**Background**

Vocational colleges teach automation to groups of two or three students. They need a SCARA robot training station: a small four-axis arm on a bench that feeds, senses and sorts workpieces. Colleges buy through public tender, so bids are compared on stated figures and on safety. This is a middle-priced product. The maker builds small automation machinery.

**Goals**

- Sort three kinds of round workpiece, 38 mm across and 25 mm high: red plastic, black plastic and aluminium. Other stations in the laboratory use the same pieces.
- Hold at least six pieces waiting and four sorted pieces of each kind.
- Take no more than 15 s from feeding a piece to setting it down.
- Carry 6 kg at the end of the arm, tool included.
- Reach at least 300 mm from the first axis, with 150 mm of vertical travel that goes down to the work surface.
- Return to a taught point within 0.1 mm.
- Let students rearrange the equipment with hand tools.
- Keep the axis positions through a three-month closure without mains.

**Constraints**

- 120 stations a year. There are no press tools, and any dedicated tool must pay for itself within the first year.
- Floor space 1400 x 1150 mm, cables and arm movement included; height 1650 mm; work surface no higher than 750 mm.
- Mass no more than 130 kg. One person moves the station across a level floor, and it must then stand still.
- 220 V single phase, 1500 W; compressed air at 0.4 to 0.6 MPa.
- Stability to IEC 61010-1: no tipping under a push of a fifth of the station's weight.
- Emergency stops at the student's place and at the robot's controls. Releasing one must start nothing.
- Indoor use under supervision. Moving drive parts in the arm are covered.
- The station travels by lorry fully assembled, with its arm locked.

---

**What the loads are**

The hard case for the arm is 6 kg at full stretch. With a 350 mm arm, the load alone has an inertia of 6 × 0.35² = 0.74 kg m². I estimate the arm adds about as much, so the first axis sees some 1.5 kg m². The workpieces are light: the aluminium one weighs about 67 g. Sorting sets the layout, and the 6 kg sets the drives.

**Placing the stations within reach**

The arm stands near the middle of the top, towards the rear. A conveyor runs along its left, the sorting rack stands on its right and the button box is at the front. The pick point is 337 mm from the first axis and the farthest lane's drop point is 330 mm, both inside 350 mm.

The arm could take pieces straight from the magazine and hold them up to the sensors. That saves the belt, but also removes a machine that students should learn to control. The belt costs time: 475 mm at π × 28 mm × 1 rev/s = 88 mm/s takes 5.4 s. This fits within 15 s.

**A bench that can be rearranged**

A solid 20 mm aluminium top would weigh 1.2 × 0.85 × 0.02 × 2700 = 55 kg and need its slots milled. I use six hollow grooved planks of 6063, with grooves every 25 mm. Modules bolt down with M6 screws into slot nuts. The frame is mostly 30 x 60 profile, sawn, drilled and tapped, so it needs no welding jig. The top is at 680 mm.

The arm must not hang on the planks alone. Its 20 mm mounting plate is bolted through them with M8 screws into two cross rails 150 mm apart.

Two swivel castors in front and two rigid ones behind carry the bench, all braked. The rear pair takes about half of 110 kg, some 28 kg each against a rating of 50 kg. With the arm swung back and 6 kg in the hand it is about 34 kg each.

**Why the links are unequal**

Two 175 mm links would fold closer to the column. But the forearm holds the elbow motor, two more motors, an idler and the quill in a row. With these parts where they are, a 175 mm forearm leaves 39 mm between idler and quill, while their pulleys' pitch radii add up to 11 + 33 = 44 mm. So the links are 125 and 225 mm.

**Turning axes without backlash**

A planetary reducer with 3 arcmin of play would give 350 × 0.00087 = 0.3 mm at the hand, three times the allowance. Both turning axes therefore use strain wave reducers with built-in crossed roller bearings.

- **First axis:** 400 W motor, 80:1, 70 N m rated and 150 N m peak. The peak gives 150 / 1.5 = 100 rad/s², so 375°/s is reached in under 0.1 s. Eight M8 bolts on a 42 mm circle carry 150 / 0.021 / 8 = 893 N each, by friction; one of class 8.8, tightened to about 16 kN, holds 16,000 × 0.15 = 2,400 N.
- **Elbow:** 200 W motor, 50:1, 24 N m rated and 60 N m peak. The 6 kg load at 225 mm is 0.30 kg m². Holding the elbow straight while the first axis accelerates at 100 rad/s² takes 6 × 35 × 0.225 = 47 N m for the load, and I estimate 27 N m more for the forearm and shaft. That is over the peak, so with 6 kg the first axis must be limited, to about 75 rad/s² on this estimate. That takes 56 of the 60 N m, so the forearm's inertia must be worked out before the limit is set.

The motors must run at about 5,000 rpm: 375 / 6 × 80 for the first axis and 612 / 6 × 50 for the elbow. Rubber-sleeved M10 screws end the travel 3° past the first axis's range and 1.5° past the elbow's.

**Lift and roll on one shaft**

One hollow steel shaft, 20 mm outside and 12 mm inside, carries both screw and spline grooves. Each has a rotary nut with its own bearing. A separate lifting screw would need a carriage and a second guide in a forearm only 112 mm wide.

- **Lift:** the shaft and 6 kg make about 7.5 kg, or 74 N, against 120 N rated. At 1,177 mm/s without roll the nut turns at 1177 / 20 × 60 = 3,531 rpm, within the screw's 3,600. A brake on the motor holds the nut when power goes, but not yet the load: its 74 × 0.02 / (2π) = 0.24 N m can turn the shaft in the held nut, and the hand sinks. The roll motor needs a brake too.
- **Roll:** one belt stage of 11.6:1 from 16 teeth needs 186 teeth, a 178 mm pulley. Two stages, 16 to 62 and 14 to 42, fit. At 10 N m peak the second belt pulls 10 / 0.0334 = 299 N against 335 N. That is a thin margin.

When the quill rolls, the lift motor must follow, or the hand rises or sinks. Full roll can add 2411 / 6 = 402 rpm to the lift nut, so the controller must then hold the lift to (3600 − 402) / 60 × 20 = 1,066 mm/s.

Bellows cover the shaft above and below the forearm. They end on rings with ball bearings, so the shaft turns without twisting them. Each displaces about 0.6 litre a stroke, and flutes beside the lower nut let the air pass through the forearm from one to the other.

Between the lower ring and a plain hand, 9 mm of shaft would stay bare. The hand's adapter therefore has a neck 26 mm across, which runs 6 mm up into the ring's 29 mm bore without touching it. An acetal cap, pressed into the upper ring, closes it 3 mm above the shaft's end.

**Castings, one mould and the rest**

The base, first link and forearm frame are A356 sand castings. They are deep, hollow shapes that would turn mostly to chips if milled from solid, and 120 a year suits sand patterns. They have nominal 5 mm walls in the base and forearm, 1.2° of outside draft, and milled faces where parts seat.

The two shaft nuts must line up. The forearm's lower seat is therefore bored in the set-up that reams the dowel holes for the upper nut's housing. The 6061 gear housing is turned with its motor and reducer bores in one chucking.

The forearm cover is moulded in PC-ABS, 3 mm thick. I estimate about 98 dollars each with the tool's share, against 339 sintered, so this mould pays. Two steel stays carry the conduit's pull down to the frame, so the cover does not. Brackets and panels are laser-cut sheet, bent where needed.

**Feeding, sensing and sorting**

The magazine holds eight pieces. An air cylinder with a 55 mm stroke pushes out the lowest one: 4 mm of gap, then 51 mm to the middle of the belt. The acetal pusher is 70 mm long, so at full stroke it still lies under the 40 mm bore and holds up the stack.

Inductive, capacitive and colour sensors look across the belt. The gripper opens to 41 mm for the 38 mm piece.

The lanes slope at 16°, so a piece slides only if friction is below tan 16° = 0.29. Bare aluminium on aluminium can't be trusted to do that, so the beams are coated with PTFE.

**Cables and stopping**

The motors sit on the reducers' axes, which leaves no hole for cables. Eleven leads and tubes run through an outside conduit to a swivel above the elbow. They lie loose between two grips and twist instead of bending sharply. The swivel has no stop of its own and relies on the arm's stops.

Both emergency stops feed a two-channel safety relay. It stops the axes, cuts belt and valve outputs, and drops the controller's contactor a second later. Only the yellow reset button closes it again, and green must then be pressed to start. The gripper valve stays as it was, so a held piece stays held while there is air.

Lithium cells back up the encoders. One typical 2.4 Ah cell at 0.2 mA lasts 12,000 h; there are five.

**Assembly, transport and service**

The bench goes up first, then the mounting plate, base, first drive and link. The forearm is built aside and bolted to the link from below. Harness, cover, bellows and hand follow, then modules and electrics.

Reamed holes take two 6 mm pins, which lock the turning axes for the lorry and also set their zero positions. The pins belong to the station's kit, which isn't in the model yet. The first axis's pin is 76 mm long under the head and reaches 8 mm into the gear housing. The elbow's is 71 mm long and reaches 7 mm into the forearm, where its hole is 8 mm deep. A rubber ring on each pin grips the 8 mm mouth of its hole and keeps the elbow's pin, which goes in from below, from dropping out. A bracket under the forearm takes the crate's strut. The arm's belts are tensioned by sliding the motor plates and idler in slots.

**Check against the brief**

- **Three kinds, storage:** storage met, with eight waiting and at least five per lane; telling the kinds apart is to be tested, with the sensors' faces 8 mm clear of the aluminium conveyor bed.
- **15 s cycle:** the belt's 5.4 s leaves 9.6 s for feeding and the arm; to be tested.
- **6 kg:** the lift drive has the force; the arm's bearings at this load are to be tested. The fitted gripper holds only about 2 × 27 × 0.15 = 8 N by friction at 0.4 MPa, so heavier loads need another hand. At the bottom of the stroke, 75 rad/s² would put 6 × 26 = 156 N on the shaft, 363 mm below its nut, and bend it by about 1.8 mm. With this load the controller must therefore allow only a third of that in the lower half of the stroke: 25 rad/s², which bends the shaft by 0.6 mm. It must limit the speed there too: at 375°/s the load pulls outwards with 6 × 0.35 × 6.5² = 89 N, enough for 1 mm.
- **Reach and travel:** met; 350 mm and 170 mm, with the fingers ending 3 mm above the surface, low enough to grip a 25 mm piece lying on it.
- **0.1 mm repeatability:** to be tested.
- **Rearranging:** met, by the grooved top.
- **Three-month closure:** met by calculation; one cell's 12,000 h against about 2,200 h.
- **Tool payback:** met for the cover on estimate; casting patterns not costed, which must be done before they are ordered.
- **Size:** met without the guard called for below, which must clear the arm's swing behind the top and still keep to the brief's limits; 1,260 mm wide, about 1,050 mm deep with the arm swung back, 1,462 mm high, surface at 680 mm.
- **Mass and moving:** 110 kg estimated, met without the guard; the mass with it is to be checked. Pushing effort, and standing still on the brakes while the arm works, to be tested.
- **Supply:** met; the controller takes 1,000 VA and the 24 V supply gives 150 W, which leaves 350 W for losses. Air at 0.4 MPa is enough: the feeder pushes with 80 N against a stack of at most about 5 N, and the grip's 8 N holds a piece of 0.7 N.
- **Stability:** met on estimate without the guard. The test push is 0.2 × 110 × 9.81 = 216 N. With the rear wheels 220 mm inside the top's rear edge, the station would tip at about 180 N on the forearm. The feet therefore run farther back and put the wheels 30 mm inside that edge, about 390 mm behind the centre of mass. A push at the very top then tips the station at 110 × 9.81 × 0.39 / 1.46 = 288 N. With the arm swung back and 6 kg in the hand I estimate 330 mm, which gives 116 × 9.81 × 0.33 / 1.46 = 257 N against a push of 228 N. Hard acceleration can still rock the bench, so the value at which a wheel lifts must be worked out and the controller kept below it.
- **Emergency stops:** met in the circuit. The turning axes have no brakes and may coast to their buffers if mains fails, and a loaded hand may sink until the roll motor has its brake. Guarding is missed: the model has no guard round the arm, so supervision matters. But a teacher can't stop a hand in time, so before release a clear guard must enclose the arm, with its door switch in both channels of the safety relay. Its panels, doors and fixings are still to be designed. It has to fit in the 20 kg left, and the tipping force and the load on the rear castors must be worked out again with it.
- **Covered drive parts:** met; the forearm encloses the belts, and the bellows, the adapter's neck and the upper ring's cap cover the shaft.
- **Transport lock:** two pins from the kit and the bracket under the forearm hold the links, but the shaft is locked only once the roll brake is added; to be tested on the road.
- **Middle price:** not costed; parts and labour must be priced before the first tender.

design.py (build123d, millimetres) builds the pieces and their assembly, and ends with product, the parts list, where each made piece names the folder of its shop programs. Its other words: bodies: what moves as one, the first standing still; joins: how the copies of a body hold; joints: a tree, each at 0 in the pose drawn; stops: copies that meet at the end of a range; couples: gears, screws, belts and cables; springs: their two ends; cables: drawn only; order: each copy with the way it comes from, and how far; show: about six seconds of the product at work; yearly: how many are made in a year; spec: the ratings, loads, sizes and flows of such a product; drives: what moves each axis; tools: tool points with their payload. Part 1 of 6:

FILE: design.py
"""SCARA training station: a four-axis arm on a profile bench, with feeder, conveyor, sorting rack and controls."""

import functools
import math
from collections import namedtuple

from build123d import *


# ---------------------------------------------------------------- bench
PROFILE = 30                    # slot 8, series 30
SLOT_OPEN, SLOT_LIP, SLOT_WIDE, SLOT_WAIST, SLOT_FLOOR, SLOT_DEEP = 8.2, 2.2, 16.5, 5.5, 9, 9.2
CORE_BORE, PORT_BORE = 6.8, 5   # tapping sizes of M8 and M6
TOP, TOP_LONG, TOP_DEEP, GROOVE_PITCH = 680, 1200, 850, 25
PLANK_WIDE, EDGE_PLANK_WIDE, PORT_OFFSET, PORT_Z = 150, 125, 37.5, -15  # plank widths
CASTOR_HIGH, CASTOR_WHEEL, CASTOR_TRAIL, CASTOR_SWIVEL = 100, 50, 32, 15
CASTOR_Y = (-418, 395)          # the rear pair is rigid, so its wheels never swing in toward the middle, and stands far back against tipping
FRAME_X, FRAME_Y, FOOT_FRONT, FOOT_LONG, LEG_SPAN, CROSS_SPAN = 570, -150, -520, 930, 230, 290
CROSS_LONG = 2 * FRAME_X - PROFILE
FOOT_Z, BEARER_Z = CASTOR_HIGH + PROFILE, TOP - 2 * PROFILE
LEG_Z, LEG_LONG = FOOT_Z + PROFILE, BEARER_Z - FOOT_Z - 2 * PROFILE
LEG_FRONT = FRAME_Y - LEG_SPAN - PROFILE
BEARER_LONG = -2 * LEG_FRONT
APRON_RAIL_Z, APRON_T, APRON_HIGH, APRON_SCREW_Z = 518, 1.5, 116, 554
SHELF_RAIL_X, SHELF_Z, SHELF_T, SHELF_LIP, SHELF_SCREW_Y = 113, 152, 2, 46, 200
SHELF_WIDE, SHELF_DEEP = FRAME_X - SHELF_RAIL_X - PROFILE, 2 * CROSS_SPAN - PROFILE - 4
ANGLE_T, ANGLE_WIDE, ANGLE_HOLES, ANGLE_Y = 2, 26, (15, 30), (-300, 330)
CAP_T, CAP_PEG, CAP_BLADE = 4, (CORE_BORE + 0.04, 8), 2

# ---------------------------------------------------------------- arm; heights count from its mounting face
PLATE = (250, 200, 20)
PLATE_BOLT_X, PLATE_BOLT_Y, PLATE_SINK = 108, (-62.5, 87.5), 8.5  # through the planks into the two arm bearers
PLANK_HOLE = 11                 # takes out the whole width of the screw port's boss; the web on either side bears the bolt's clamp
ARM_AT = (-19, 175, TOP + PLATE[2])
ARM_BEARERS = [ARM_AT[1] + y for y in PLATE_BOLT_Y]
LINK_1, LINK_2, STROKE, LEAD = 125, 225, 170, 20
J1_POSE, J2_POSE, J1_RANGE, J2_RANGE, J4_RANGE = 46, -135, 127, 137, 360
DRAFT, POCKET_DRAFT, WALL = 1.2, 2, 5
FOOT, FOOT_T, FOOT_BOLTS, FOOT_DOWELS = 180, 16, 75, (82, 45)  # hole pattern
COLUMN_D, COLUMN_TOP, COLUMN_FLANGE, COLUMN_BORE = 167, 272, 18, 124
FRONT_RIB = (20, 2.5, 44)       # runs out up the front of the column
CLAMP_CIRCLE = 134              # four holes in the top flange bolt the casting down while its foot is milled
BOX_WIDE, BOX_REAR, BOX_TOP, BOX_END, BOX_OPENING = 116, 212, 200, 16, (72, 20, 178)
PANEL_T, PANEL_SCREWS = 2, [(x, z) for x in (-43, 43) for z in (14, 100, 184)]
SOCKET_AT, BULKHEAD_AT, SOCKET_FLAT = [(-14, 42), (18, 66)], [(22, 30), (-22, 75)], 1
POWER_SOCKET, SIGNAL_SOCKET, AIR_UNION = (32, 38, 12, 26, 26), (25, 30, 12, 20, 20), (12, 17, 10, 6.1, 4.1)  # two shell sizes, so the plugs can't be swapped
HOLDER, HOLDER_Z, CELLS, CELL_PITCH, HOLDER_SCREWS = (70, 86, 18), 128, 5, 16, (31, 38)
BOARD, BOARD_GAP, CELL_PLUG_X, BACKUP_PLUG_X = (70, 86, 1.6), 4, -16, 20
POST_Y, POST_D, POST_BORE, POST_LONG, POST_THREAD = 160, 34, 26, 230, 14
HATCH_Z, HATCH_HIGH, HATCH_ARC, HATCH_T, HATCH_SCREW_ARC, WINDOW = 234, 66, 33, 1.5, 27, (52, 36)
WINDOW_Z, HATCH_HOLE, BOLT_POCKET, CONDUIT_THREAD = HATCH_Z - 8, 5, 12, 32
HOUSING_D, HOUSING_HIGH, HOUSING_BOLTS, HOUSING_LUG, HOUSING_SEAT = 168, 36, 71, 12, 26
MOTOR_GAP = 18                  # motor face to reducer face
J1_STOP_R, J1_STOP_ANGLE, J1_STOP_Z, STOP_FLAT = 92.5, 151.5, 11, 0.5  # meets 3 degrees past the range
STOP_DOG, DOG_MITRE, DOG_SCREWS, DOG_DOWEL = (15, 46, 40), 21, 14, (8, 20)
STOP_SLEEVE, BUFFER_THREAD, BUFFER_SINK = (15, 25, 8), 18.5, (16.2, 2)  # stretched over the head of an M10 screw, which bears 28 kN; a hit at full speed and load is 30 J and 14 kN
MOTOR_SEAL, SEAL_GROOVE = (54, 1.5), (2, 1.2)  # O-ring under the J1 motor's flange
LINK_Z, LINK_HIGH, SHOULDER_R, ELBOW_R = 314, 62, 71, 56
LINK_WEBS, LINK_RECESSES, LINK_CAPS, LINK_CAP_T = (14, 12), (70, 44), (84, 58), 1.5
LINK_ROOMS, HOUSING_ROOM = (126, 98), 112
J2_STOP_R, J2_STOP_ANGLE, STOP_LUG_R = 69, 41.5, 78  # meets 1.5 degrees past the range
# In the folded pose a 6 mm pin drops through the link into the gear housing, and another goes up through it into the forearm. The two pins set the
# origins of J1 and J2, and lock both for shipping. J3 is zeroed at its upper stop, J4 with the quill's flat facing the nose.
ORIGIN_PIN, ORIGIN_LAND, J1_PIN_R, J1_PIN_ANGLE, J2_PIN_R = 6.02, 20, 74, 32, 66
FOREARM_Z, RIM, FLOOR, PAD = 386, 60, 7, 10
HALF_WIDE, NOSE_R, NOSE_TAPER, TAIL, COVER_REAR = 56, 44, 10, -92, -46
ELBOW_BOSS, NOSE_BOSS, NOSE_CUFF = (108, 8), (80, 38), (75, 7)
BREATHER_WIDE, BREATHER_CIRCLES, BREATHER_ANGLES, BREATHER_FLOOR = 20, (50, 68), (150, 210), 4  # the lower bellows breathes into the forearm, and so into the upper one
EARS_X, EAR_R, EAR_OUT, EAR_T = (32, 190), 9, 4.5, 4
SIDE_PLUGS = [(TAIL + 15, 14), (TAIL + 15, 52), (115, 13), (150, 13)]
COVER_HIGH, COVER_T, COVER_EDGE, ROOF_R, ROOF_START = 144, 3, 20, 280, 42
COVER_DRAFT, NECK_D, NECK_TOP, NECK_BLEND, CUFF = 1, 54, 553, COVER_T / 2, 8
COVER_GATE_X, GATE_RELIEF = 29, (10, 1)  # a pocket under the conduit plate clears the vestige of the cover's gate
ROOF_PLATE, ROOF_SCREWS, ROOF_BOSS, ROOF_HOLE = (-23, 42, 33, 6), (13, 27), (10, 10), 36
STAY_WIDE, STAY_Y, STAY_T, STAY_FOOT, STAY_SCREWS = 46, 47, 2, (33, 31.5, 42), (28, 37)
GRIP_AT, CLIP_T, CLIP_SCREW = (-30, 495), 1.2, 19
SEAM = FOREARM_Z + RIM
J3_MOTOR, J4_MOTOR, IDLER = (70, 26), (70, -26), (139, -15)
MOTOR_PLATE, PLATE_POSTS, LOW_POST = (-37, 41, 23, 4), [(-27, -16), (-27, 16), (31, 0)], 20
LEDGE, LEDGE_BOLTS, LEDGE_DOWEL = (168, 200, 36), [(175, 42), (193, 41)], (184, 41)
NUT_PLATE_T, IDLER_BARREL, IDLER_FLANGE, IDLER_SCREWS = 10, 25, (49, 5), 18
IDLER_SLOT = (IDLER_BARREL + 4.2, IDLER_BARREL + 0.2)
Belt = namedtuple("Belt", "pitch wide back cord groove deep face")
LIGHT_BELT = Belt(3, 9, 1.3, 0.38, 2, 1.2, 10)  # 3GT, good for 180 N; it pulls 126 N at the motor's peak
HEAVY_BELT = Belt(5, 12, 1.9, 0.57, 3, 1.9, 13)  # 5GT, good for 335 N; it pulls 300 N at J4's peak
FLANGE_T, FLANGE_OVER, KEY, KEY_SUNK, IDLER_KEY = 1, 4, 3, 1.8, (3, 31)  # DIN 6885 keys 3 x 3
J3_TEETH, J4_TEETH = (34, 48), (16, 62, 14, 42)
LOW_BELT_Z, ROLL_BELT_Z, LIFT_BELT_Z = 398, 418, 434  # undersides of the pulleys' teeth
IDLER_D, IDLER_BEARING_Z, IDLER_TOP = 10, SEAM, SEAM + 28
QUILL_D, QUILL_BORE, QUILL_END, QUILL_TOP = 20, 12, 267, 753
LOWER_RING_Z, UPPER_RING_Z, RING_HIGH, LOWER_COLLAR_Z, COLLAR_HIGH = 310, 760, 23, 334, 15
RING_BORE, RING_SEAT = 29, 13  # the outer snap ring comes out through this bore, and then the ring and the cover lift off
SHAFT_RING, BORE_RING, SNAP_PLAY = (19.2, 22.7, 1.2), (28.4, 33, 1.5), 0.1  # snap rings SW 20 and SB 32
BELLOWS_D, BELLOWS_ROOT, FOLDS, BAND_HIGH = 86, 58, 19, 5
HAND_Z, ADAPTER_HIGH, ADAPTER_D, ADAPTER_FLANGE, HAND_SCREWS = 249, 52, 30, (46, 6), 19
ADAPTER_NECK = (26, 67)         # diameter and top; runs up into the lower bellows ring, so that no shaft lies bare
GRIPPER, JAW_Y, JAW_TRAVEL, JAW_SCREWS = (24, 46, 50), 15.5, 3, (-56, -63)
FINGER, FINGER_STEP, FINGER_FORK, FINGER_TIP = (22, 45, 9), (20, 5), (7, 17), 153
BRACKET_X, BRACKET_LOBE, BRACKET_T, BRACKET_SCREWS = (109, 161, 177), (46, 88), 3, [(120, 36), (150, 36)]  # the lobe stands 4 clear of the lower bellows
BRACKET_BOLTS = [(140, -42), (169, -72)]
BRACKET_NOTCH = (28, 13)        # passes over the gear housing until the J2 buffer is squashed
UNDER_PAD, TUBE_HOLE, NOTCH = 1, (172, 22), (16, 16)
LID_T, LID_SCREWS, HAND_SOCKET = 2, [(TAIL + 4.5, y) for y in (-36, 36)], (-67, 22, 72, 31)
SUPPORT_WIDE, SUPPORT_FRONT, SUPPORT_T, SUPPORT_SCREWS, SUPPORT_BAR = 126, -270, 3, (53, -80), (220, 40, 20)
TAG_AT, TAG_T, CUSHION, ADJUST_SLOT, FLAT_DEEP = (61, 47), 0.5, (QUILL_D - 0.6, 38, 3), 8.5, 0.5
FITTING_HIGH, ELBOW_BEND, ELBOW_HEADING, CONDUIT_D, CONDUIT_BORE = 40, 32, -70, 32, 25
HARNESS = {"J2 power": (5, 8.5, 200), "J2 encoder": (4, 8.5, 160), "J3 power": (5, 8.5, 120), "J3 brake": (3, 8.5, 80), "J3 encoder": (4, 8.5, 40), "J4 power": (5, 0, 340),
           "J4 encoder": (4, 8.5, 280), "hand": (4, 8.5, 240), "earth": (2, 4.6, 260), "grip": (4, 8.5, 320), "release": (4, 8.5, 0)}  # diameter, radius and angle in the conduit
GRIP_HIGH, GRIP_SLIT = 10, 0.3

Servo = namedtuple("Servo", "square flange stator pilot circle screw shaft reach brake")
SERVO_400 = Servo(60, 7, 76, 50, 70, 5, 14, 30, 0)  # 60 mm servo flange
SERVO_200 = SERVO_400._replace(stator=55)
SERVO_100 = Servo(40, 5, 60, 30, 46, 4, 8, 25, 0)  # 40 mm servo flange
SERVO_100_BRAKE = SERVO_100._replace(brake=41)
ENCODER_HIGH = 22
Reducer = namedtuple("Reducer", "flange thick body long circle bolts hub out_circle out_screw wave cup pilot ratio")
REDUCER_25 = Reducer(107, 20, 86, 46, 96, 10, 68, 42, 8, 61, 27, 0, 80)  # size 25 strain wave unit
REDUCER_20 = Reducer(93, 16, 72, 40, 82, 8, 56, 32, 6, 49, 22, 56, 50)  # size 20 strain wave unit
OUTPUT_SPIGOT = 18
RotaryNut = namedtuple("RotaryNut", "d low high pilot ring_low ring_high flange circle pulley_circle")
SPLINE_NUT = RotaryNut(44, -42, 21, 56, -24, 7, 72, 64, 36)  # heights from the flange's seat
SCREW_NUT = RotaryNut(40, -12, 42, 62, -10, 14, 78, 70, 31)
NUT_FLANGE_T, PULLEY_SPIGOT = 7, 24
J1_SEAT = COLUMN_TOP + HOUSING_SEAT
J2_SEAT = FOREARM_Z - ELBOW_BOSS[1]
SPLINE_SEAT, SCREW_SEAT = FOREARM_Z + PAD, SEAM + NUT_PLATE_T
UPPER_COLLAR_Z = SCREW_SEAT + SCREW_NUT.high + STROKE + 5

# ---------------------------------------------------------------- modules on the top
POST_FOOT, POST_Z = (50, 70, 8), TOP + 8
WORK_D, WORK_HIGH = 38, 25
BEAM_WIDE, BEAM_HIGH, BEAM_WALL = 40, 26, 8
BELT_X, ROLLER_Z, ROLLER_D, ROLLER_Y, BAND_WIDE, BAND_T = -345, 802, 27, (-292, 362.5), 36, 1
CONVEYOR_POSTS, CONVEYOR_POST_LONG, BEAM_GAP = (-212.5, 237.5), 140, 18
CHEEK_T, CHEEK_LONG, CHEEK_SCREWS = 6, 49, (27, 41)
SENSOR_Y, PICK_Y, SENSOR_RISE, SENSOR_PLATE, SIDE_SCREWS = (-105, -45, 15), 262, 30, (30, 6), 8
STOP_Y, STOP_WIDE, STOP_RISE = PICK_Y + WORK_D / 2 + 15, 30, 20
END_SENSOR = (12, 22)           # thread and rise; a lifted workpiece passes 11 mm over its plate
IDLE_JOURNAL, GEAR_BRACKET_T, STOP_T, LANE_CAP_T, AIR_BRACKET_T = BEAM_WIDE / 2 + CHEEK_T, 3, 3, 3, 4
CROWN, POST_PIN, MAGAZINE_EYE = (0.6, 12), 14, 19  # the rollers' crown centres the belt
ROLLER_PLAY = 0.8               # end play: the bearings are pressed onto the rollers and slide in the cheeks
EYE_D, EYE_PITCH = 5, 0.5       # sensor barrel M5 x 0.5 to IEC 60947-5-2
GATE = (WORK_D + 1, WORK_HIGH + 1.5)
GEAR_MOTOR_X, GEAR_MOTOR_SCREWS, DRIVE_JOURNAL = -430, [(-20, 16), (20, 16), (0, -24)], 50
FEEDER_Y, FEEDER_POST_X, FEEDER_Z, FEEDER_BED, MAGAZINE_X = -212.5, -232, 818, (136, 58, 20), -294
SOCKET_HIGH, SOCKET_SEAT, SOCKET_SCREWS, TUBE_D, TUBE_WALL, TUBE_LONG = 54, 10, 24.5, 50, 5, 160
PUSHER, PUSHER_GAP, FEED_STROKE, CYLINDER_RISE, MOUNT_T = (70, 36, 24), 4, 55, 13, 12  # the stroke ends with the workpiece in the middle of the belt
RACK_X, RACK_Y, RACK_POST_LONG = 338, (37.5, 137.5, 237.5), 220
LANE_Z, LANE_SLOPE, LANE_ENDS, LANE_SCREWS, LANE_SIDES, LANE_T = 770, 16, (-108, 125), (-78, 100), (30, 15), 1.5
AIR_AT, AIR_BRACKET, AIR_Z, AIR_SCREWS = (-568, 187), (60, 168, 38), 104, (-22, -4)
VALVES_AT = (-541, 50)
BUTTON_BOX_AT, BUTTON_BOX, BUTTON_LIP, BUTTON_RISE, BOX_T = (-39, -427), (300, 110), 42, 80, 1.5
BUTTON_PITCH, BUTTON_UP, BUTTON_HOLE = 52.5, 55, 22.4  # 22 mm panel holes
EARTH_STUD, BENCH_EARTH, LUG_T, LUG_BARREL = (26, 94), (552, -187.5), 1, 4.5
LEAD_D, LEAD_CLAMP_AT, LEAD_CLAMP, LEAD_PITCH, LEAD_FLOOR, LEAD_SQUEEZE = 7, (100, 412.5), (72, 14, 12), 8, 3, 1
TRAY_SCREWS, TRAY_GROMMET = [(x, y) for x in (-110, 110) for y in (39.5, 89.5)], (80, 22)
GROMMET_D = 22
LOOM_D, FRONT_LOOM_Y, LOOM_Z, LOOM_TIES, TIE_WIDE = 11, -308, TOP + 10.5, (-374, -316), 3.6
DUCT, TRAY_X, TRAY_Y = (30, 33), (186, 600), (-412.5, -237.5, -62.5)
RAIL_Y, RAIL_X, RELAY_RAIL_X = (-137.5, -337.5), (240, 550), (460, 569)  # 35 mm device rail
SUPPLY_X, CONTROLLER_AT, CONTROLLER = 345, (435, -412), (196, 290, 190)

PITCH = {3: 0.5, 4: 0.7, 5: 0.8, 6: 1, 8: 1.25, 10: 1.5, 12: 1, 16: 1.5, 18: 1, 22: 1, 25: 1.5, 32: 1.5}
CLEAR = {3: 3.4, 4: 4.5, 5: 5.5, 6: 6.6, 8: 9}
HEAD_ROOM = {6: 11, 8: 14}
SLIP, TIGHT, K5, LEAD_IN = 0.03, 0.01, 0.006, 0.5  # clearance off a spigot; press of a bearing seat and of a journal; chamfer on spigots and seats
EDGE_BREAK = 0.4                # chamfer on milled edges that a hand meets
UP, DOWN, LEFT, RIGHT, FRONT, BACK = (0, 0, 1), (0, 0, -1), (-1, 0, 0), (1, 0, 0), (0, -1, 0), (0, 1, 0)
ADD, CUT, KEEP = Mode.ADD, Mode.SUBTRACT, Mode.INTERSECT
STANDING = (Align.CENTER, Align.CENTER, Align.MIN)
SIDES = (-1, 1)

# ---------------------------------------------------------------- features
Drilling = namedtuple("Drilling", "kind at out d depth pitch", defaults=[None])  # a pitch is given only where it is finer than PITCH
_drillings = [[]]


def piece(make):
    """Builds a piece once, and keeps the list of its holes and threads with it."""
    @functools.cache
    @functools.wraps(make)
    def built(*sizes):
        _drillings.append([])
        part = make(*sizes)
        part.holes = _drillings.pop()
        return part
    return built


def sin(angle):
    return math.sin(math.radians(angle))


def cos(angle):
    return math.cos(math.radians(angle))


def tan(angle):
    return math.tan(math.radians(angle))


def place(at, z=UP, x=None):
    return Plane(tuple(at), x_dir=x, z_dir=tuple(z)).location


def bolt_circle(d, count, z=0, start=0, about=(0, 0)):
    return [(about[0] + d / 2 * cos(start + k * 360 / count), about[1] + d / 2 * sin(start + k * 360 / count), z) for k in range(count)]


def four(x, y, z=0):
    return [(i * x, j * y, z) for i in SIDES for j in SIDES]


def block(xs, ys, zs, mode=ADD):
    with Locations((min(xs), min(ys), min(zs))):
        Box(*(abs(b - a) for a, b in (xs, ys, zs)), align=Align.MIN, mode=mode)


def rod(d, long, points=((0, 0, 0),), way=UP, mode=ADD):
    with Locations(*(place(p, way) for p in points)):
        Cylinder(d / 2, long, align=STANDING, mode=mode)


def cone(d, d_end, long, points, way=UP, mode=ADD):
    with Locations(*(place(p, way) for p in points)):
        Cone(d / 2, d_end / 2, long, align=STANDING, mode=mode)


def inward(out):
    return tuple(-v for v in out)


def hole(points, out, d, depth, kind="through", pitch=None):
    """Holes from their mouths inward. Kinds: through, flat, ream, seat, tap, tap through."""
    rod(d, depth, points, inward(out), CUT)
    _drillings[-1] += [Drilling(kind, tuple(p), tuple(out), d, depth, pitch) for p in points]


def tapped(points, out, m, depth):
    hole(points, out, m, depth, "tap")
    rod(m - PITCH[m], depth + 2.5 * PITCH[m], points, inward(out), CUT)


def tapped_through(points, out, m, depth, pitch=None):
    hole(points, out, m, depth, "tap through", pitch)


def counterbored(points, out, m, head_d, head_depth, depth):
    hole(points, out, head_d, head_depth, "flat")
    hole(points, out, CLEAR[m], depth)


def countersunk(points, out, m, depth):
    hole(points, out, CLEAR[m], depth)
    cone(2.26 * m, m, 0.63 * m, points, inward(out), CUT)
    _drillings[-1] += [Drilling("sink", tuple(p), tuple(out), 2.26 * m, 1.13 * m) for p in points]


def seat(at, out, d, depth):
    """A finished bore with a lead-in."""
    hole([at], out, d, depth, "seat")
    cone(d + 2 * LEAD_IN, d - 2 * LEAD_IN, 2 * LEAD_IN, [at], inward(out), CUT)


def male_thread(at, way, m, long, pitch=None):
    rod(m, long, [at], way)
    _drillings[-1].append(Drilling("stud", tuple(at), inward(way), m, long, pitch))


def outline(points, plane=Plane.XY, holes=()):
    """A sketch through corners (u, v) or (u, v, radius), with holes given the same way or as (u, v, d)."""
    with BuildSketch() as sketch:
        Polygon(*(p[:2] for p in points), align=None)
        for u, v, radius in (p for p in points if len(p) == 3):
            fillet(sketch.vertices().sort_by_distance((u, v, 0))[0], radius)
        for void in holes:
            if isinstance(void, tuple):
                with Locations(void[:2]):
                    Circle(void[2] / 2, mode=CUT)
            else:
                Polygon(*void, align=None, mode=CUT)
    face = sketch.sketch.face()
    return plane * (face if face.normal_at().Z > 0 else -face)


def rounded(xs, ys, radius, plane=Plane.XY):
    return outline([(xs[0], ys[0], radius), (xs[1], ys[0], radius), (xs[1], ys[1], radius), (xs[0], ys[1], radius)], plane)


def level(z):
    return Plane.XY.offset(z)


def turn(profile, mode=ADD):
    revolve(outline(profile, Plane.XZ), Axis.Z, mode=mode)


def stepped(outside, inside=(), edge=LEAD_IN):
    """The half section (r, z) of a turned piece from steps (d, z from, z to), with its outer corners chamfered."""
    corners = [(d / 2, z) for d, *zs in outside for z in zs]
    corners += [(d / 2, z) for d, *zs in inside for z in zs][::-1] or [(0, corners[-1][1]), (0, corners[0][1])]
    profile = []
    for before, here, after in zip(corners[-1:] + corners, corners, corners[1:] + corners[:1]):
        a, b = Vector(here) - Vector(before), Vector(after) - Vector(here)
        if here[0] > 0 and a.cross(b).Z > 0 and min(a.length, b.length) > 2.4 * edge:
            profile += [tuple(Vector(here) - a.normalized() * edge)[:2], tuple(Vector(here) + b.normalized() * edge)[:2]]
        else:
            profile.append(here)
    return profile


def folded(points, t, plane):
    """The section of sheet bent at inner radius t; the points are its outer corners, turning left."""
    runs = [(Vector(b) - Vector(a)).normalized() for a, b in zip(points, points[1:])]
    lefts = [Vector(-r.Y, r.X) for r in runs]
    mitres = [lefts[0], *((a + b) / (1 + a.dot(b)) for a, b in zip(lefts, lefts[1:])), lefts[-1]]
    inner = [tuple(Vector(p) + m * t)[:2] for p, m in zip(points, mitres)][::-1]
    return outline([points[0], *((*p, 2 * t) for p in points[1:-1]), points[-1], inner[0], *((*p, t) for p in inner[1:-1]), inner[-1]], plane)


def slots(points, long, wide, z, deep, angle=0):
    with BuildSketch(level(z)) as sketch:
        with Locations(*points):
            SlotOverall(long, wide, rotation=angle)
    extrude(sketch.sketch, -deep, mode=CUT)


def wrap(a, ra, b, rb, plane=Plane.XY):
    """The outline round two circles: a link, or the inside of a belt."""
    a, b = Vector(a), Vector(b)
    along = (b - a).normalized()
    lean = math.degrees(math.acos((ra - rb) / (b - a).length))
    left, right = along.rotate(Axis.Z, lean), along.rotate(Axis.Z, -lean)
    with BuildSketch() as sketch:
        with BuildLine():
            ThreePointArc(a + left * ra, a - along * ra, a + right * ra)
            Line(a + right * ra, b + right * rb)
            ThreePointArc(b + right * rb, b + along * rb, b + left * rb)
            Line(b + left * rb, a + left * ra)
        make_face()
    return plane * sketch.sketch.face()


def hexagon(across, plane):
    return outline([p[:2] for p in bolt_circle(across / cos(30), 6)], plane)


# ---------------------------------------------------------------- standard parts
SCREW_HEADS = {"ISO4762": {3: (5.5, 3), 4: (7, 4), 5: (8.5, 5), 6: (10, 6), 8: (13, 8), 10: (16, 10)}, "ISO7380": {3: (5.7, 1.65), 4: (7.6, 2.2), 5: (9.5, 2.75), 6: (10.5, 3.3)}}
BEARINGS = {"688": (8, 16, 5), "6800": (10, 19, 5), "6804": (20, 32, 7)}


@piece
def make_screw(name):
    standard, size = name.split()
    m, long = (int(v) for v in size[1:].split("x"))
    tip = min(0.12 * m, 0.6)
    shank = [(0, -long), (m / 2 - tip, -long), (m / 2, tip - long)]
    d, high = SCREW_HEADS.get(standard, {}).get(m, (m, 0))
    head = {"ISO4762": [(m / 2, 0), (d / 2, 0), (d / 2, 0.9 * high), (0.45 * d, high)],
            "ISO7380": [(m / 2, 0), (d / 2, 0), (d / 2, 0.15 * high), (0.45 * d, 0.4 * high), (0.36 * d, 0.75 * high), (0.24 * d, high)],
            "ISO10642": [(m / 2, -0.62 * m), (1.12 * m, 0)], "ISO4026": [(m / 2, 0)]}[standard]
    with BuildPart() as screw:
        turn([*shank, *head, (0, high)])
        extrude(hexagon((0.8 if standard == "ISO4762" else 0.5) * m, level(high)), -0.55 * (high or m), mode=CUT)
    return screw.part


@piece
def make_nut(m, across, high):
    with BuildPart() as nut:
        extrude(hexagon(across, Plane.XY), high)
        tapped_through([(0, 0, high)], UP, m, high)
    return nut.part


@piece
def make_lock_nut(m, across, high, collar):
    """A thin nut, or one with a nylon collar."""
    with BuildPart() as nut:
        extrude(hexagon(across, Plane.XY), high)
        rod(across - 0.5, high + collar)
        rod(m, high + collar, mode=CUT)
    return nut.part


CLINCH = {3: (4.2, 6.3, 1.5), 4: (5.4, 7.9, 2)}  # shank, body and height


@piece
def make_clinch_nut(m):
    shank, d, high = CLINCH[m]
    with BuildPart() as nut:
        turn([(m / 2, -0.9), (shank / 2, -0.9), (shank / 2, 0), (d / 2, 0), (d / 2, high), (m / 2, high)])
    return nut.part


@piece
def make_snap_ring(bore, d, t):
    with BuildPart() as ring:
        rod(d, t)
        rod(bore, t, mode=CUT)
        block((0, d), (-d / 12, d / 12), (0, t), CUT)
    return ring.part


@piece
def make_key(long):
    with BuildPart() as key:
        with BuildSketch():
            SlotOverall(long, KEY)
        extrude(amount=KEY)
    return key.part


@piece
def make_dowel(d, long):
    with BuildPart() as dowel:
        turn(stepped([(d, 0, long)], edge=0.4))
    return dowel.part


@piece
def make_bearing_ring(name, outer):
    bore, d, wide = BEARINGS[name]
    race = bore + 0.32 * (d - bore)
    with BuildPart() as ring:
        turn(stepped([(d, 0, wide)], [(race + 0.5, 0, wide)], 0.3) if outer else stepped([(race, 0, wide)], [(bore, 0, wide)], 0.1))
    return ring.part


@piece
def make_ring(bore, d, high):
    with BuildPart() as ring:
        rod(d, high)
        rod(bore, high, mode=CUT)
    return ring.part


@piece
def make_o_ring(bore, cord):
    with BuildPart() as ring:
        Torus((bore + cord) / 2, cord / 2)
    return ring.part


@piece
def make_grommet(d, wall):
    with BuildPart() as grommet:
        turn(stepped([(d + 4, -1.5, 0), (d, 0, wall), (d + 4, wall, wall + 1.5)], [(d - 3, -1.5, wall + 1.5)]))
    return grommet.part


@piece
def make_slot_nut():
    """A hammer nut, turned a quarter in the slot. Origin on the profile's face; the slot runs along x."""
    with BuildPart() as nut:
        turn([(0, -7.2), (6, -7.2), (7.9, -5.3), (7.9, -SLOT_LIP), (3.9, -SLOT_LIP), (3.9, -0.7), (0, -0.7)])
        block((-4, 4), (-9, 9), (-8, 0), KEEP)
        tapped_through([(0, 0, -0.7)], UP, 6, 6.5)
    return nut.part


@piece
def make_tee_nut():
    """A sliding nut M8, placed as the hammer nut."""
    half = [(7.9, -SLOT_LIP), (7.9, -5.4), (4.8, -8.4)]
    with BuildPart() as nut:
        extrude(outline(half + [(-u, v) for u, v in half[::-1]], Plane.YZ), 11, both=True)
        tapped_through([(0, 0, -SLOT_LIP)], UP, 8, 8.4 - SLOT_LIP)
    return nut.part


@piece
def make_end_cap(cells):
    """One round peg locates it; a second one is a blade that grips only across the profile, so the bores' distance may scatter"""
    (d, long), (first, *others) = CAP_PEG, cores(cells)
    with BuildPart() as cap:
        extrude(rounded((-PROFILE / 2, PROFILE / 2), (-cells * PROFILE / 2, cells * PROFILE / 2), 2), CAP_T)
        chamfer(cap.edges().group_by(Axis.Z)[-1], 0.8)
        rod(d, long, [(0, first, 0)], DOWN)
        for v in others:
            with BuildSketch():
                with Locations((0, v)):
                    Circle(d / 2)
                    Rectangle(2 * d, CAP_BLADE, mode=KEEP)
            extrude(amount=-long)
    return cap.part


@piece
def make_slot_strip(long):
    """A black cover strip; origin on the profile's face, which looks along y."""
    half = [(SLOT_OPEN / 2, 0), (SLOT_OPEN / 2, -SLOT_LIP), (SLOT_OPEN / 2 + 0.5, -SLOT_LIP), (3.6, -5), (2.8, -5), (3, -1)]
    with BuildPart() as strip:
        extrude(outline(half + [(-u, v) for u, v in half[::-1]]), long)
    return strip.part


@piece
def make_castor_fork(trail):
    crown = CASTOR_WHEEL + 6
    with BuildPart() as fork:
        extrude(wrap((0, crown - 10), 17, (trail, CASTOR_WHEEL / 2), 9, Plane.YZ), 14, both=True)
        block((-12, 12), (-30, 60), (0, crown), CUT)
        rod(36, 14, [(0, 0, crown)])
        block((-10, 10), (0, trail + CASTOR_WHEEL / 2 + 4), (crown, crown + 2))  # brake pedal
        rod(12, CASTOR_HIGH - crown, [(0, 0, crown)])
        extrude(hexagon(19, level(CASTOR_HIGH)), -8)
        male_thread((0, 0, CASTOR_HIGH), UP, 8, 8.5)
        rod(8, 32, [(-16, trail, CASTOR_WHEEL / 2)], RIGHT)
    return fork.part


@piece
def make_castor_wheel():
    with BuildPart() as wheel:
        turn(stepped([(CASTOR_WHEEL, -11.8, 11.8)], [(8.1, -11.8, 11.8)], 1.5))
    return wheel.part


# ---------------------------------------------------------------- bench
def cores(cells):
    return [PROFILE * (k - (cells - 1) / 2) for k in range(cells)]


def t_slot(at, angle):
    """The corners of a T-slot whose mouth lies at a point of an outline that runs anticlockwise at this angle."""
    half = [(SLOT_OPEN / 2, 0), (SLOT_OPEN / 2, SLOT_LIP), (SLOT_WIDE / 2, SLOT_LIP), (SLOT_WIDE / 2, SLOT_WAIST), (SLOT_FLOOR / 2, SLOT_DEEP)]
    return [(round(at[0] + u * cos(angle) - v * sin(angle), 3), round(at[1] + u * sin(angle) + v * cos(angle), 3)) for u, v in [(-u, v) for u, v in half] + half[::-1]]


def profile_section(cells):
    """Outline and voids of the 30 x 30 (one cell) or 30 x 60 (two cells) profile."""
    w, h, vs = PROFILE / 2, cells * PROFILE / 2, cores(cells)
    edge = [(-w, -h, 2), *t_slot((0, -h), 0), (w, -h, 2), *(p for v in vs for p in t_slot((w, v), 90)),
            (w, h, 2), *t_slot((0, h), 180), (-w, h, 2), *(p for v in vs[::-1] for p in t_slot((-w, v), 270))]
    quarter = [(12.8, 4.9), (8.6, 4.9), (4.4, 9.1)]
    half = quarter + [(-u, v) for u, v in quarter[::-1]]
    return edge, [(0, v, CORE_BORE) for v in vs] + [half + [(-u, -v) for u, v in half]] * (cells - 1)


def plank_section(wide):
    """Outline and voids of a grooved plank."""
    w, grooves = wide / 2, [GROOVE_PITCH * (k + 0.5) - wide / 2 for k in range(wide // GROOVE_PITCH)]
    edge = [(-w, -PROFILE, 0.8), (w, -PROFILE, 0.8), (w, 0, 0.8), *(p for u in grooves[::-1] for p in t_slot((u, 0), 180)), (-w, 0, 0.8)]
    low, high, port = 2.2 - PROFILE, -SLOT_DEEP - 2.2, PORT_OFFSET
    outer = [(w - 2.2, low), (w - 2.2, high), (port + 5, high), (port + 5, -19), (port + 1.2, -22), (port + 1.2, low)]
    middle = [(port - 1.2, low), (port - 1.2, -22), (port - 5, -19), (port - 5, high), (1.1, high), (1.1, low)]
    return edge, [[(s * u, v) for u, v in void[::s]] for void in (outer, middle) for s in SIDES] + [(s * port, PORT_Z, PORT_BORE) for s in SIDES]


def planks():
    """Width and middle of each plank, front to rear."""
    inner = [(PLANK_WIDE, PLANK_WIDE * (k - 1.5)) for k in range(4)]
    return [(EDGE_PLANK_WIDE, (EDGE_PLANK_WIDE - TOP_DEEP) / 2), *inner, (EDGE_PLANK_WIDE, (TOP_DEEP - EDGE_PLANK_WIDE) / 2)]


def bar(section, long):
    extrude(outline(section[0], holes=section[1]), long)


def tap_ends(cells, *ends):
    for z in ends:
        hole([(0, v, z) for v in cores(cells)], UP if z else DOWN, 8, 22, "tap core")


def bolt_across(bolts, m=8):
    """Bolt holes, listed by the face that they enter; the heads sink to the floor of the slot."""
    for out, points in bolts.items():
        counterbored(points, out, m, HEAD_ROOM[m], SLOT_DEEP, 2 * PROFILE if out[1] else PROFILE)


LEG_BOLTS = [FRAME_Y + s * LEG_SPAN + v for s in SIDES for v in cores(2)]
LOW_CROSSES = [FRAME_Y + s * CROSS_SPAN for s in SIDES]
PORTS = [y + s * PORT_OFFSET for _, y in planks() for s in SIDES]
EDGE_RAIL_BOLTS = {RIGHT: [(PROFILE / 2, 0, y + TOP_DEEP / 2) for y in PORTS]}


def foot_rail_bolts(side):
    return {BACK: [(0, PROFILE, y - FOOT_FRONT) for y in LEG_BOLTS], (side, 0, 0): [(side * PROFILE / 2, v, y - FOOT_FRONT) for y in LOW_CROSSES for v in cores(2)]}


def bearer_bolts(side):
    return {FRONT: [(0, -PROFILE, y - LEG_FRONT) for y in LEG_BOLTS], (side, 0, 0): [(side * PROFILE / 2, v, y - LEG_FRONT) for y in ARM_BEARERS for v in cores(2)]}


def leg_bolts(side):
    return {(side, 0, 0): [(side * PROFILE / 2, -PROFILE / 2, APRON_RAIL_Z - LEG_Z)]}


@piece
def make_foot_rail(side):
    """Stands with -y up and runs to the rear along z, where it reaches farther past the leg."""
    with BuildPart() as rail:
        bar(profile_section(2), FOOT_LONG)
        bolt_across(foot_rail_bolts(side))
    return rail.part


@piece
def make_side_bearer(side):
    with BuildPart() as bearer:
        bar(profile_section(2), BEARER_LONG)
        bolt_across(bearer_bolts(side))
    return bearer.part


@piece
def make_leg(side):
    with BuildPart() as leg:
        bar(profile_section(2), LEG_LONG)
        tap_ends(2, 0, LEG_LONG)
        bolt_across(leg_bolts(side))
    return leg.part


@piece
def make_rail(cells, long):
    with BuildPart() as rail:
        bar(profile_section(cells), long)
        tap_ends(cells, 0, long)
    return rail.part


@piece
def make_shelf_rail():
    with BuildPart() as rail:
        bar(profile_section(2), 2 * CROSS_SPAN - PROFILE)
    return rail.part


@piece
def make_edge_rail():
    with BuildPart() as rail:
        bar(profile_section(1), TOP_DEEP)
        bolt_across(EDGE_RAIL_BOLTS, 6)
    return rail.part


@piece
def make_plank(wide, bolted=False):
    with BuildPart() as plank:
        bar(plank_section(wide), TOP_LONG)
        for z, out in ((0, DOWN), (TOP_LONG, UP)):
            hole([(s * PORT_OFFSET, PORT_Z, z) for s in SIDES], out, 6, 17, "tap core")
        if bolted:
            hole([(PORT_OFFSET, 0, TOP_LONG / 2 + ARM_AT[0] + s * PLATE_BOLT_X) for s in SIDES], BACK, PLANK_HOLE, PROFILE)
    return plank.part


@piece
def make_apron():
    low = APRON_RAIL_Z + PROFILE / 2
    with BuildPart() as apron:
        extrude(rounded((-FRAME_X - PROFILE / 2, FRAME_X + PROFILE / 2), (0, APRON_HIGH), 1.5), APRON_T)
        rod(CLEAR[6], APRON_T, [(s * FRAME_X, APRON_SCREW_Z - low, 0) for s in SIDES], mode=CUT)
    return apron.part


@piece
def make_shelf():
    w = SHELF_WIDE / 2
    with BuildPart() as shelf:
        extrude(folded([(w, -SHELF_LIP), (w, 0), (-w, 0), (-w, -SHELF_LIP)], SHELF_T, Plane.XZ), SHELF_DEEP / 2, both=True)
        rod(CLEAR[6] + 0.4, SHELF_WIDE, [(-w, s * SHELF_SCREW_Y, FOOT_Z - PROFILE / 2 - SHELF_Z) for s in SIDES], RIGHT, CUT)
    return shelf.part


@piece
def make_angle_bracket():
    with BuildPart() as bracket:
        extrude(folded([(0, ANGLE_HOLES[0] + 10), (0, 0), (ANGLE_HOLES[1] + 10, 0)], ANGLE_T, Plane.XZ), ANGLE_WIDE / 2, both=True)
        rod(CLEAR[6], ANGLE_T, [(0, 0, ANGLE_HOLES[0])], RIGHT, CUT)
        rod(CLEAR[6], ANGLE_T, [(ANGLE_HOLES[1], 0, 0)], UP, CUT)
    return bracket.part


# ---------------------------------------------------------------- base
def column_radius(z):
    return COLUMN_D / 2 - z * tan(DRAFT)


def base_skin(stock=0):
    """The outside of the base as cast, with stock on the faces that are machined."""
    spread = stock * tan(DRAFT)
    with BuildPart() as skin:
        cone(2 * column_radius(-stock), 2 * column_radius(COLUMN_TOP + stock), COLUMN_TOP + 2 * stock, [(0, 0, -stock)])
        half = FOOT / 2 + spread
        extrude(rounded((-half, half), (-half, half), 12 + spread, level(-stock)), FOOT_T + stock, taper=DRAFT)
        half = BOX_WIDE / 2 + spread
        extrude(outline([(-half, 40), (half, 40), (half, BOX_REAR + spread, 5), (-half, BOX_REAR + spread, 5)], level(-stock)), BOX_TOP + stock, taper=DRAFT)
        cone(52, 52 - 2 * (3 + stock) * tan(10), 3 + stock, [(0, POST_Y, BOX_TOP)])
        fillet([e for e in skin.edges() if abs(e.bounding_box().min.Z - BOX_TOP) < 0.01 and (abs(e.center().X) > 40 or e.center().Y > BOX_REAR - 10) and e.center().Y > 90], 3)
        fillet([e for e in skin.edges() if e.bounding_box().size.Z < 0.01 and abs(e.center().Z - FOOT_T) < 0.01 and e.geom_type == GeomType.CIRCLE and e.radius > 50], 3)
        fillet([e for e in skin.edges().filter_by(GeomType.CIRCLE) if (e.arc_center - Vector(0, POST_Y, BOX_TOP)).length < 0.01], 2)
        rib_d, rib_out, rib_high = FRONT_RIB
        cone(rib_d, rib_d - 8, rib_high, [(0, rib_d / 2 - rib_out - column_radius(FOOT_T), FOOT_T - 1)])
    return skin.part


def base_room(stock=0, past=0):
    """The cored room of the base; it runs past the machined faces into the core prints."""
    under, (wide, low, high) = COLUMN_TOP - COLUMN_FLANGE, BOX_OPENING
    bore = COLUMN_BORE / 2 - max(stock, 0.5)
    inner = lambda z: column_radius(z) - WALL
    half = [(BOX_WIDE / 2 - WALL, 6), (BOX_WIDE / 2 - WALL - BOX_TOP * tan(DRAFT), BOX_TOP - 7)]
    with BuildPart() as room:
        turn([(0, -stock), (inner(-stock), -stock), (inner(under - 8), under - 8, 6), (bore, under), (bore, COLUMN_TOP + stock), (0, COLUMN_TOP + stock)])
        extrude(outline([(u, v, 4) for u, v in half + [(-u, v) for u, v in half[::-1]]], Plane.XZ.offset(-30)), -(BOX_REAR - BOX_END - 30))
        fillet(room.faces().sort_by(Axis.Y)[-1].edges(), 2.5)
        extrude(rounded((-wide / 2, wide / 2), (low, high), 6, Plane.XZ.offset(BOX_END + 1 - BOX_REAR)), -(BOX_END + 1 + past))
        extrude(rounded((-WINDOW[0] / 2, WINDOW[0] / 2), (WINDOW_Z - WINDOW[1] / 2, WINDOW_Z + WINDOW[1] / 2), 6, Plane.XZ.offset(60)), 30)
    return room.part


def hatch_place(angle=0, out=0):
    """A frame on the column's wall at the hatch, z outward and y up the wall."""
    return Rot(0, 0, angle) * place((0, -column_radius(HATCH_Z) - out, HATCH_Z), (0, -cos(DRAFT), sin(DRAFT)), RIGHT)


REAR_FACE = place((0, BOX_REAR, 0), (0, cos(DRAFT), sin(DRAFT)), LEFT)


@piece
def make_base():
    with BuildPart() as base:
        add(base_skin())
        add(base_room(past=1), mode=CUT)
        seat((0, 0, COLUMN_TOP), UP, COLUMN_BORE, COLUMN_FLANGE + 1)
        tapped(bolt_circle(2 * HOUSING_BOLTS, 4, COLUMN_TOP), UP, 6, 15)
        hole(bolt_circle(2 * HOUSING_BOLTS, 1, COLUMN_TOP, 45), UP, 4.98, 10, "ream")
        hole(bolt_circle(CLAMP_CIRCLE, 4, COLUMN_TOP, 20), UP, CLEAR[5], COLUMN_FLANGE + 8)
        hole(four(FOOT_BOLTS, FOOT_BOLTS), DOWN, CLEAR[8], FOOT_T)
        hole([(s * FOOT_DOWELS[0], FOOT_DOWELS[1], 0) for s in SIDES], DOWN, 6.02, 9, "ream")
        tapped_through([(s * SUPPORT_SCREWS[0], SUPPORT_SCREWS[1], 0) for s in SIDES], DOWN, 6, FOOT_T)
        tapped_through([(0, POST_Y, BOX_TOP + 3)], UP, CONDUIT_THREAD, 10)
        tapped([tuple((REAR_FACE * Pos(p)).position) for p in PANEL_SCREWS], tuple(REAR_FACE.z_axis.direction), 4, 8)
        for s in SIDES:
            spot = hatch_place(s * HATCH_SCREW_ARC)
            tapped_through([tuple(spot.position)], tuple(spot.z_axis.direction), 4, WALL + 0.3)
    return base.part


HATCH_R = round(column_radius(HATCH_Z), 1) + 0.2


@piece
def make_hatch():
    """Rolled to the column; its origin is the middle of its inner face."""
    with BuildPart() as hatch:
        with Locations(place((0, -HATCH_HIGH / 2, -HATCH_R), BACK, (-sin(HATCH_ARC), 0, cos(HATCH_ARC)))):
            Cylinder(HATCH_R + HATCH_T, HATCH_HIGH, 2 * HATCH_ARC, align=None)
        rod(2 * HATCH_R, HATCH_HIGH, [(0, -HATCH_HIGH / 2, -HATCH_R)], BACK, CUT)
        for s in SIDES:
            rod(HATCH_HOLE, HATCH_R + 5, [(0, 0, -HATCH_R)], (s * sin(HATCH_SCREW_ARC), 0, cos(HATCH_SCREW_ARC)), CUT)
    return hatch.part


def plate_bolts(z=0):
    return [(s * PLATE_BOLT_X, y, z) for y in PLATE_BOLT_Y for s in SIDES]


@piece
def make_mounting_plate():
    w, d, t = PLATE
    with BuildPart() as plate:
        extrude(rounded((-w / 2, w / 2), (-d / 2, d / 2), 5), -t)
        chamfer(plate.faces().filter_by(Axis.Z).edges(), EDGE_BREAK)
        counterbored(plate_bolts(), UP, 8, HEAD_ROOM[8], PLATE_SINK, t)
        tapped_through(four(FOOT_BOLTS, FOOT_BOLTS), UP, 8, t)
        hole([(s * FOOT_DOWELS[0], FOOT_DOWELS[1], 0) for s in SIDES], UP, 5.98, 9, "ream")
    return plate.part


@piece
def make_support_plate():
    """Origin on J1, level with the top of the foot."""
    drop = FOOT_T + SUPPORT_BAR[2] - 2
    with BuildPart() as plate:
        extrude(folded([(-70, SUPPORT_T), (SUPPORT_FRONT, SUPPORT_T), (SUPPORT_FRONT, -drop)], SUPPORT_T, Plane.YZ), SUPPORT_WIDE / 2, both=True)
        rod(COLUMN_D + 6, SUPPORT_T, mode=CUT)
        rod(CLEAR[6], SUPPORT_T, [(s * SUPPORT_SCREWS[0], SUPPORT_SCREWS[1], 0) for s in SIDES], mode=CUT)
        rod(CLEAR[6], SUPPORT_T, [(s * SUPPORT_SCREWS[0], SUPPORT_FRONT, -FOOT_T - SUPPORT_BAR[2] / 2 + 2) for s in SIDES], BACK, CUT)
    return plate.part


@piece
def make_support_bar():
    long, wide, high = SUPPORT_BAR
    with BuildPart() as foot:
        block((-long / 2, long / 2), (0, wide), (0, high))
        tapped([(s * SUPPORT_SCREWS[0], 0, high / 2 + 2) for s in SIDES], FRONT, 6, 12)
    return foot.part


def holder_screws(z=0):
    return [(x, y + HOLDER_Z, z) for x, y, _ in four(*HOLDER_SCREWS)]


@piece
def make_rear_panel():
    with BuildPart() as panel:
        extrude(rounded((-49, 49), (6, BOX_TOP - 8), 3), PANEL_T)
        for d, points in ((CLEAR[4], PANEL_SCREWS), (AIR_UNION[0] + 0.4, BULKHEAD_AT), (CLEAR[3], holder_screws())):
            rod(d, PANEL_T, [(*p[:2], 0) for p in points], mode=CUT)
        for (m, *_), (x, y) in zip((POWER_SOCKET, SIGNAL_SOCKET), SOCKET_AT):
            with BuildSketch():  # the flat keeps the socket from turning
                with Locations((x, y)):
                    Circle(m / 2 + 0.2)
                with Locations((x, y - SOCKET_FLAT)):
                    Rectangle(2 * m, m + 0.4, mode=KEEP)
            extrude(amount=PANEL_T, mode=CUT)
    return panel.part


@piece
def make_panel_socket(m, d, high, bore, inner_bore):
    """A socket or bulkhead union; its shoulder lies on the panel at z = 0."""
    with BuildPart() as socket:
        turn(stepped([(d, 0, 3)]))
        male_thread((0, 0, 0), DOWN, m, 14)
        if m == AIR_UNION[0]:
            rod(m, high)
        else:
            male_thread((0, 0, 3), UP, m, high - 3)
            block((-m, m), (m / 2 - SOCKET_FLAT, m), (-14, 0), CUT)
        rod(bore, high, mode=CUT)
        rod(inner_bore, 14, way=DOWN, mode=CUT)
    return socket.part


@piece
def make_cable_plug(m):
    with BuildPart() as plug:
        turn(stepped([(m + 6, 0, 16), (m + 2, 16, 30), (20, 30, 38)], [(15, 0, 38)]))
        tapped_through([(0, 0, 0)], DOWN, m, 10)
    return plug.part


def cell_rows():
    return [CELL_PITCH * (k - (CELLS - 1) / 2) for k in range(CELLS)]


@piece
def make_battery_holder():
    w, h, deep = HOLDER
    with BuildPart() as holder:
        extrude(rounded((-w / 2, w / 2), (-h / 2, h / 2), 3), deep)
        for y in cell_rows():
            extrude(rounded((-25.5, 25.5), (y - 7.3, y + 7.3), 1), 14.6, mode=CUT)
            block((-w, w), (y - 1.5, y + 1.5), (0, 9), CUT)
        for s in SIDES:
            block((s * 27.5, s * w), (-34, 34), (0, deep), CUT)
        rod(7, BOARD_GAP, four(*HOLDER_SCREWS, deep))
        rod(2.3, deep + BOARD_GAP, four(*HOLDER_SCREWS), mode=CUT)
    return holder.part


@piece
def make_tapping_screw():
    with BuildPart() as screw:
        turn([(0, -9.5), (0.3, -9.5), (1.45, -7.2), (1.45, 0), (2.75, 0), (2.75, 1.4), (1.8, 2.4), (0, 2.4)])
    return screw.part


@piece
def make_cell():
    with BuildPart() as cell:
        turn(stepped([(14.3, 0, 49.1), (5.1, 49.1, 50.3)], edge=0.4))
    return cell.part


@piece
def make_battery_board():
    w, h, t = BOARD
    with BuildPart() as board:
        block((-w / 2, w / 2), (-h / 2, h / 2), (0, t))
        rod(3.2, t, four(*HOLDER_SCREWS), mode=CUT)
    return board.part


POST_RELIEF = 3

CONDUIT_POST = [(POST_BORE / 2, -10), (15, -10), (16, -9), (16, -POST_RELIEF), (15, -POST_RELIEF), (15, 0), (POST_D / 2, 0), (POST_D / 2, POST_LONG),
                (15, POST_LONG), (15, POST_LONG + POST_RELIEF), (16, POST_LONG + POST_RELIEF), (16, POST_LONG + POST_THREAD - 1), (15, POST_LONG + POST_THREAD), (POST_BORE / 2, POST_LONG + POST_THREAD)]


@piece
def make_conduit_post():
    """M32 x 1.5 conduit threads at both ends."""
    with BuildPart() as post:
        turn(CONDUIT_POST)
    return post.part


@piece
def make_post_fitting():
    with BuildPart() as fitting:
        extrude(hexagon(41, Plane.XY), 18)
        rod(40, 46)
        tapped_through([(0, 0, 0)], DOWN, 32, POST_THREAD + 2)
        rod(CONDUIT_BORE + 1, 46, mode=CUT)
        rod(CONDUIT_D + 1, 20, [(0, 0, 26)], mode=CUT)
    return fitting.part


def harness_place(name):
    _, r, angle = HARNESS[name]
    return (r * cos(angle), r * sin(angle))


@piece
def make_harness_grip():
    """Takes the pull of the harness at the foot of the post and in the forearm. Each hole is slit open, so the leads go in with their plugs on"""
    with BuildPart() as grip:
        turn(stepped([(POST_BORE + 0.4, 0, GRIP_HIGH)]))
        for name, (d, _, angle) in HARNESS.items():
            rod(d, GRIP_HIGH, [(*harness_place(name), 0)], mode=CUT)
            with Locations(Pos(*harness_place(name)) * Rot(0, 0, angle)):
                Box(POST_BORE, GRIP_SLIT, GRIP_HIGH, align=(Align.MIN, Align.CENTER, Align.MIN), mode=CUT)
    return grip.part


@piece
def make_grip_clip():
    """A P-clip round the grip; its tab lies on the stay at x = -r and runs up along y"""
    r = STAY_Y - STAY_T + GRIP_AT[0]
    with BuildPart() as clip:
        rod(POST_BORE + 2 * CLIP_T, GRIP_HIGH)
        block((-r, CLIP_T - r), (0, CLIP_SCREW + 6), (0, GRIP_HIGH))
        rod(POST_BORE, GRIP_HIGH, mode=CUT)
        rod(CLEAR[4], CLIP_T, [(-r, CLIP_SCREW, GRIP_HIGH / 2)], RIGHT, CUT)
    return clip.part


# ---------------------------------------------------------------- motors and reducers
def servo_screws(servo, z=0, about=(0, 0)):
    return bolt_circle(servo.circle, 4 if servo.square == 60 else 2, z, 45, about)


def servo_shell(servo, z, long):
    half, notch = servo.square / 2, servo.circle / 2 * cos(45) - servo.screw - 0.2
    corner = [(half, notch - 2), (half - 2, notch), (notch + 3, notch), (notch, notch + 3), (notch, half - 2), (notch - 2, half)]
    extrude(outline([tuple(Vector(p).rotate(Axis.Z, a))[:2] for a in (0, 90, 180, 270) for p in corner], level(z)), -long)


def servo_plug(servo, z):
    half = servo.square / 2
    block((half - 1, half + 9), (-8, 8), (z - 7, z + 7))


@piece
def make_stator(servo):
    """Case and winding; the flange's face lies at z = 0 and the shaft points up."""
    half = servo.square / 2
    with BuildPart() as stator:
        extrude(rounded((-half, half), (-half, half), 3), -servo.flange)
        servo_shell(servo, 0, servo.stator)
        turn(stepped([(servo.pilot - SLIP, -2, 2.5)]))
        servo_plug(servo, 10 - servo.stator)
        rod(servo.shaft + 0.06, servo.stator + 3, [(0, 0, 3)], DOWN, CUT)
        rod(half + 1, servo.stator - 20, [(0, 0, -12)], DOWN, CUT)
        rod(CLEAR[servo.screw], servo.flange, servo_screws(servo), DOWN, CUT)
    return stator.part
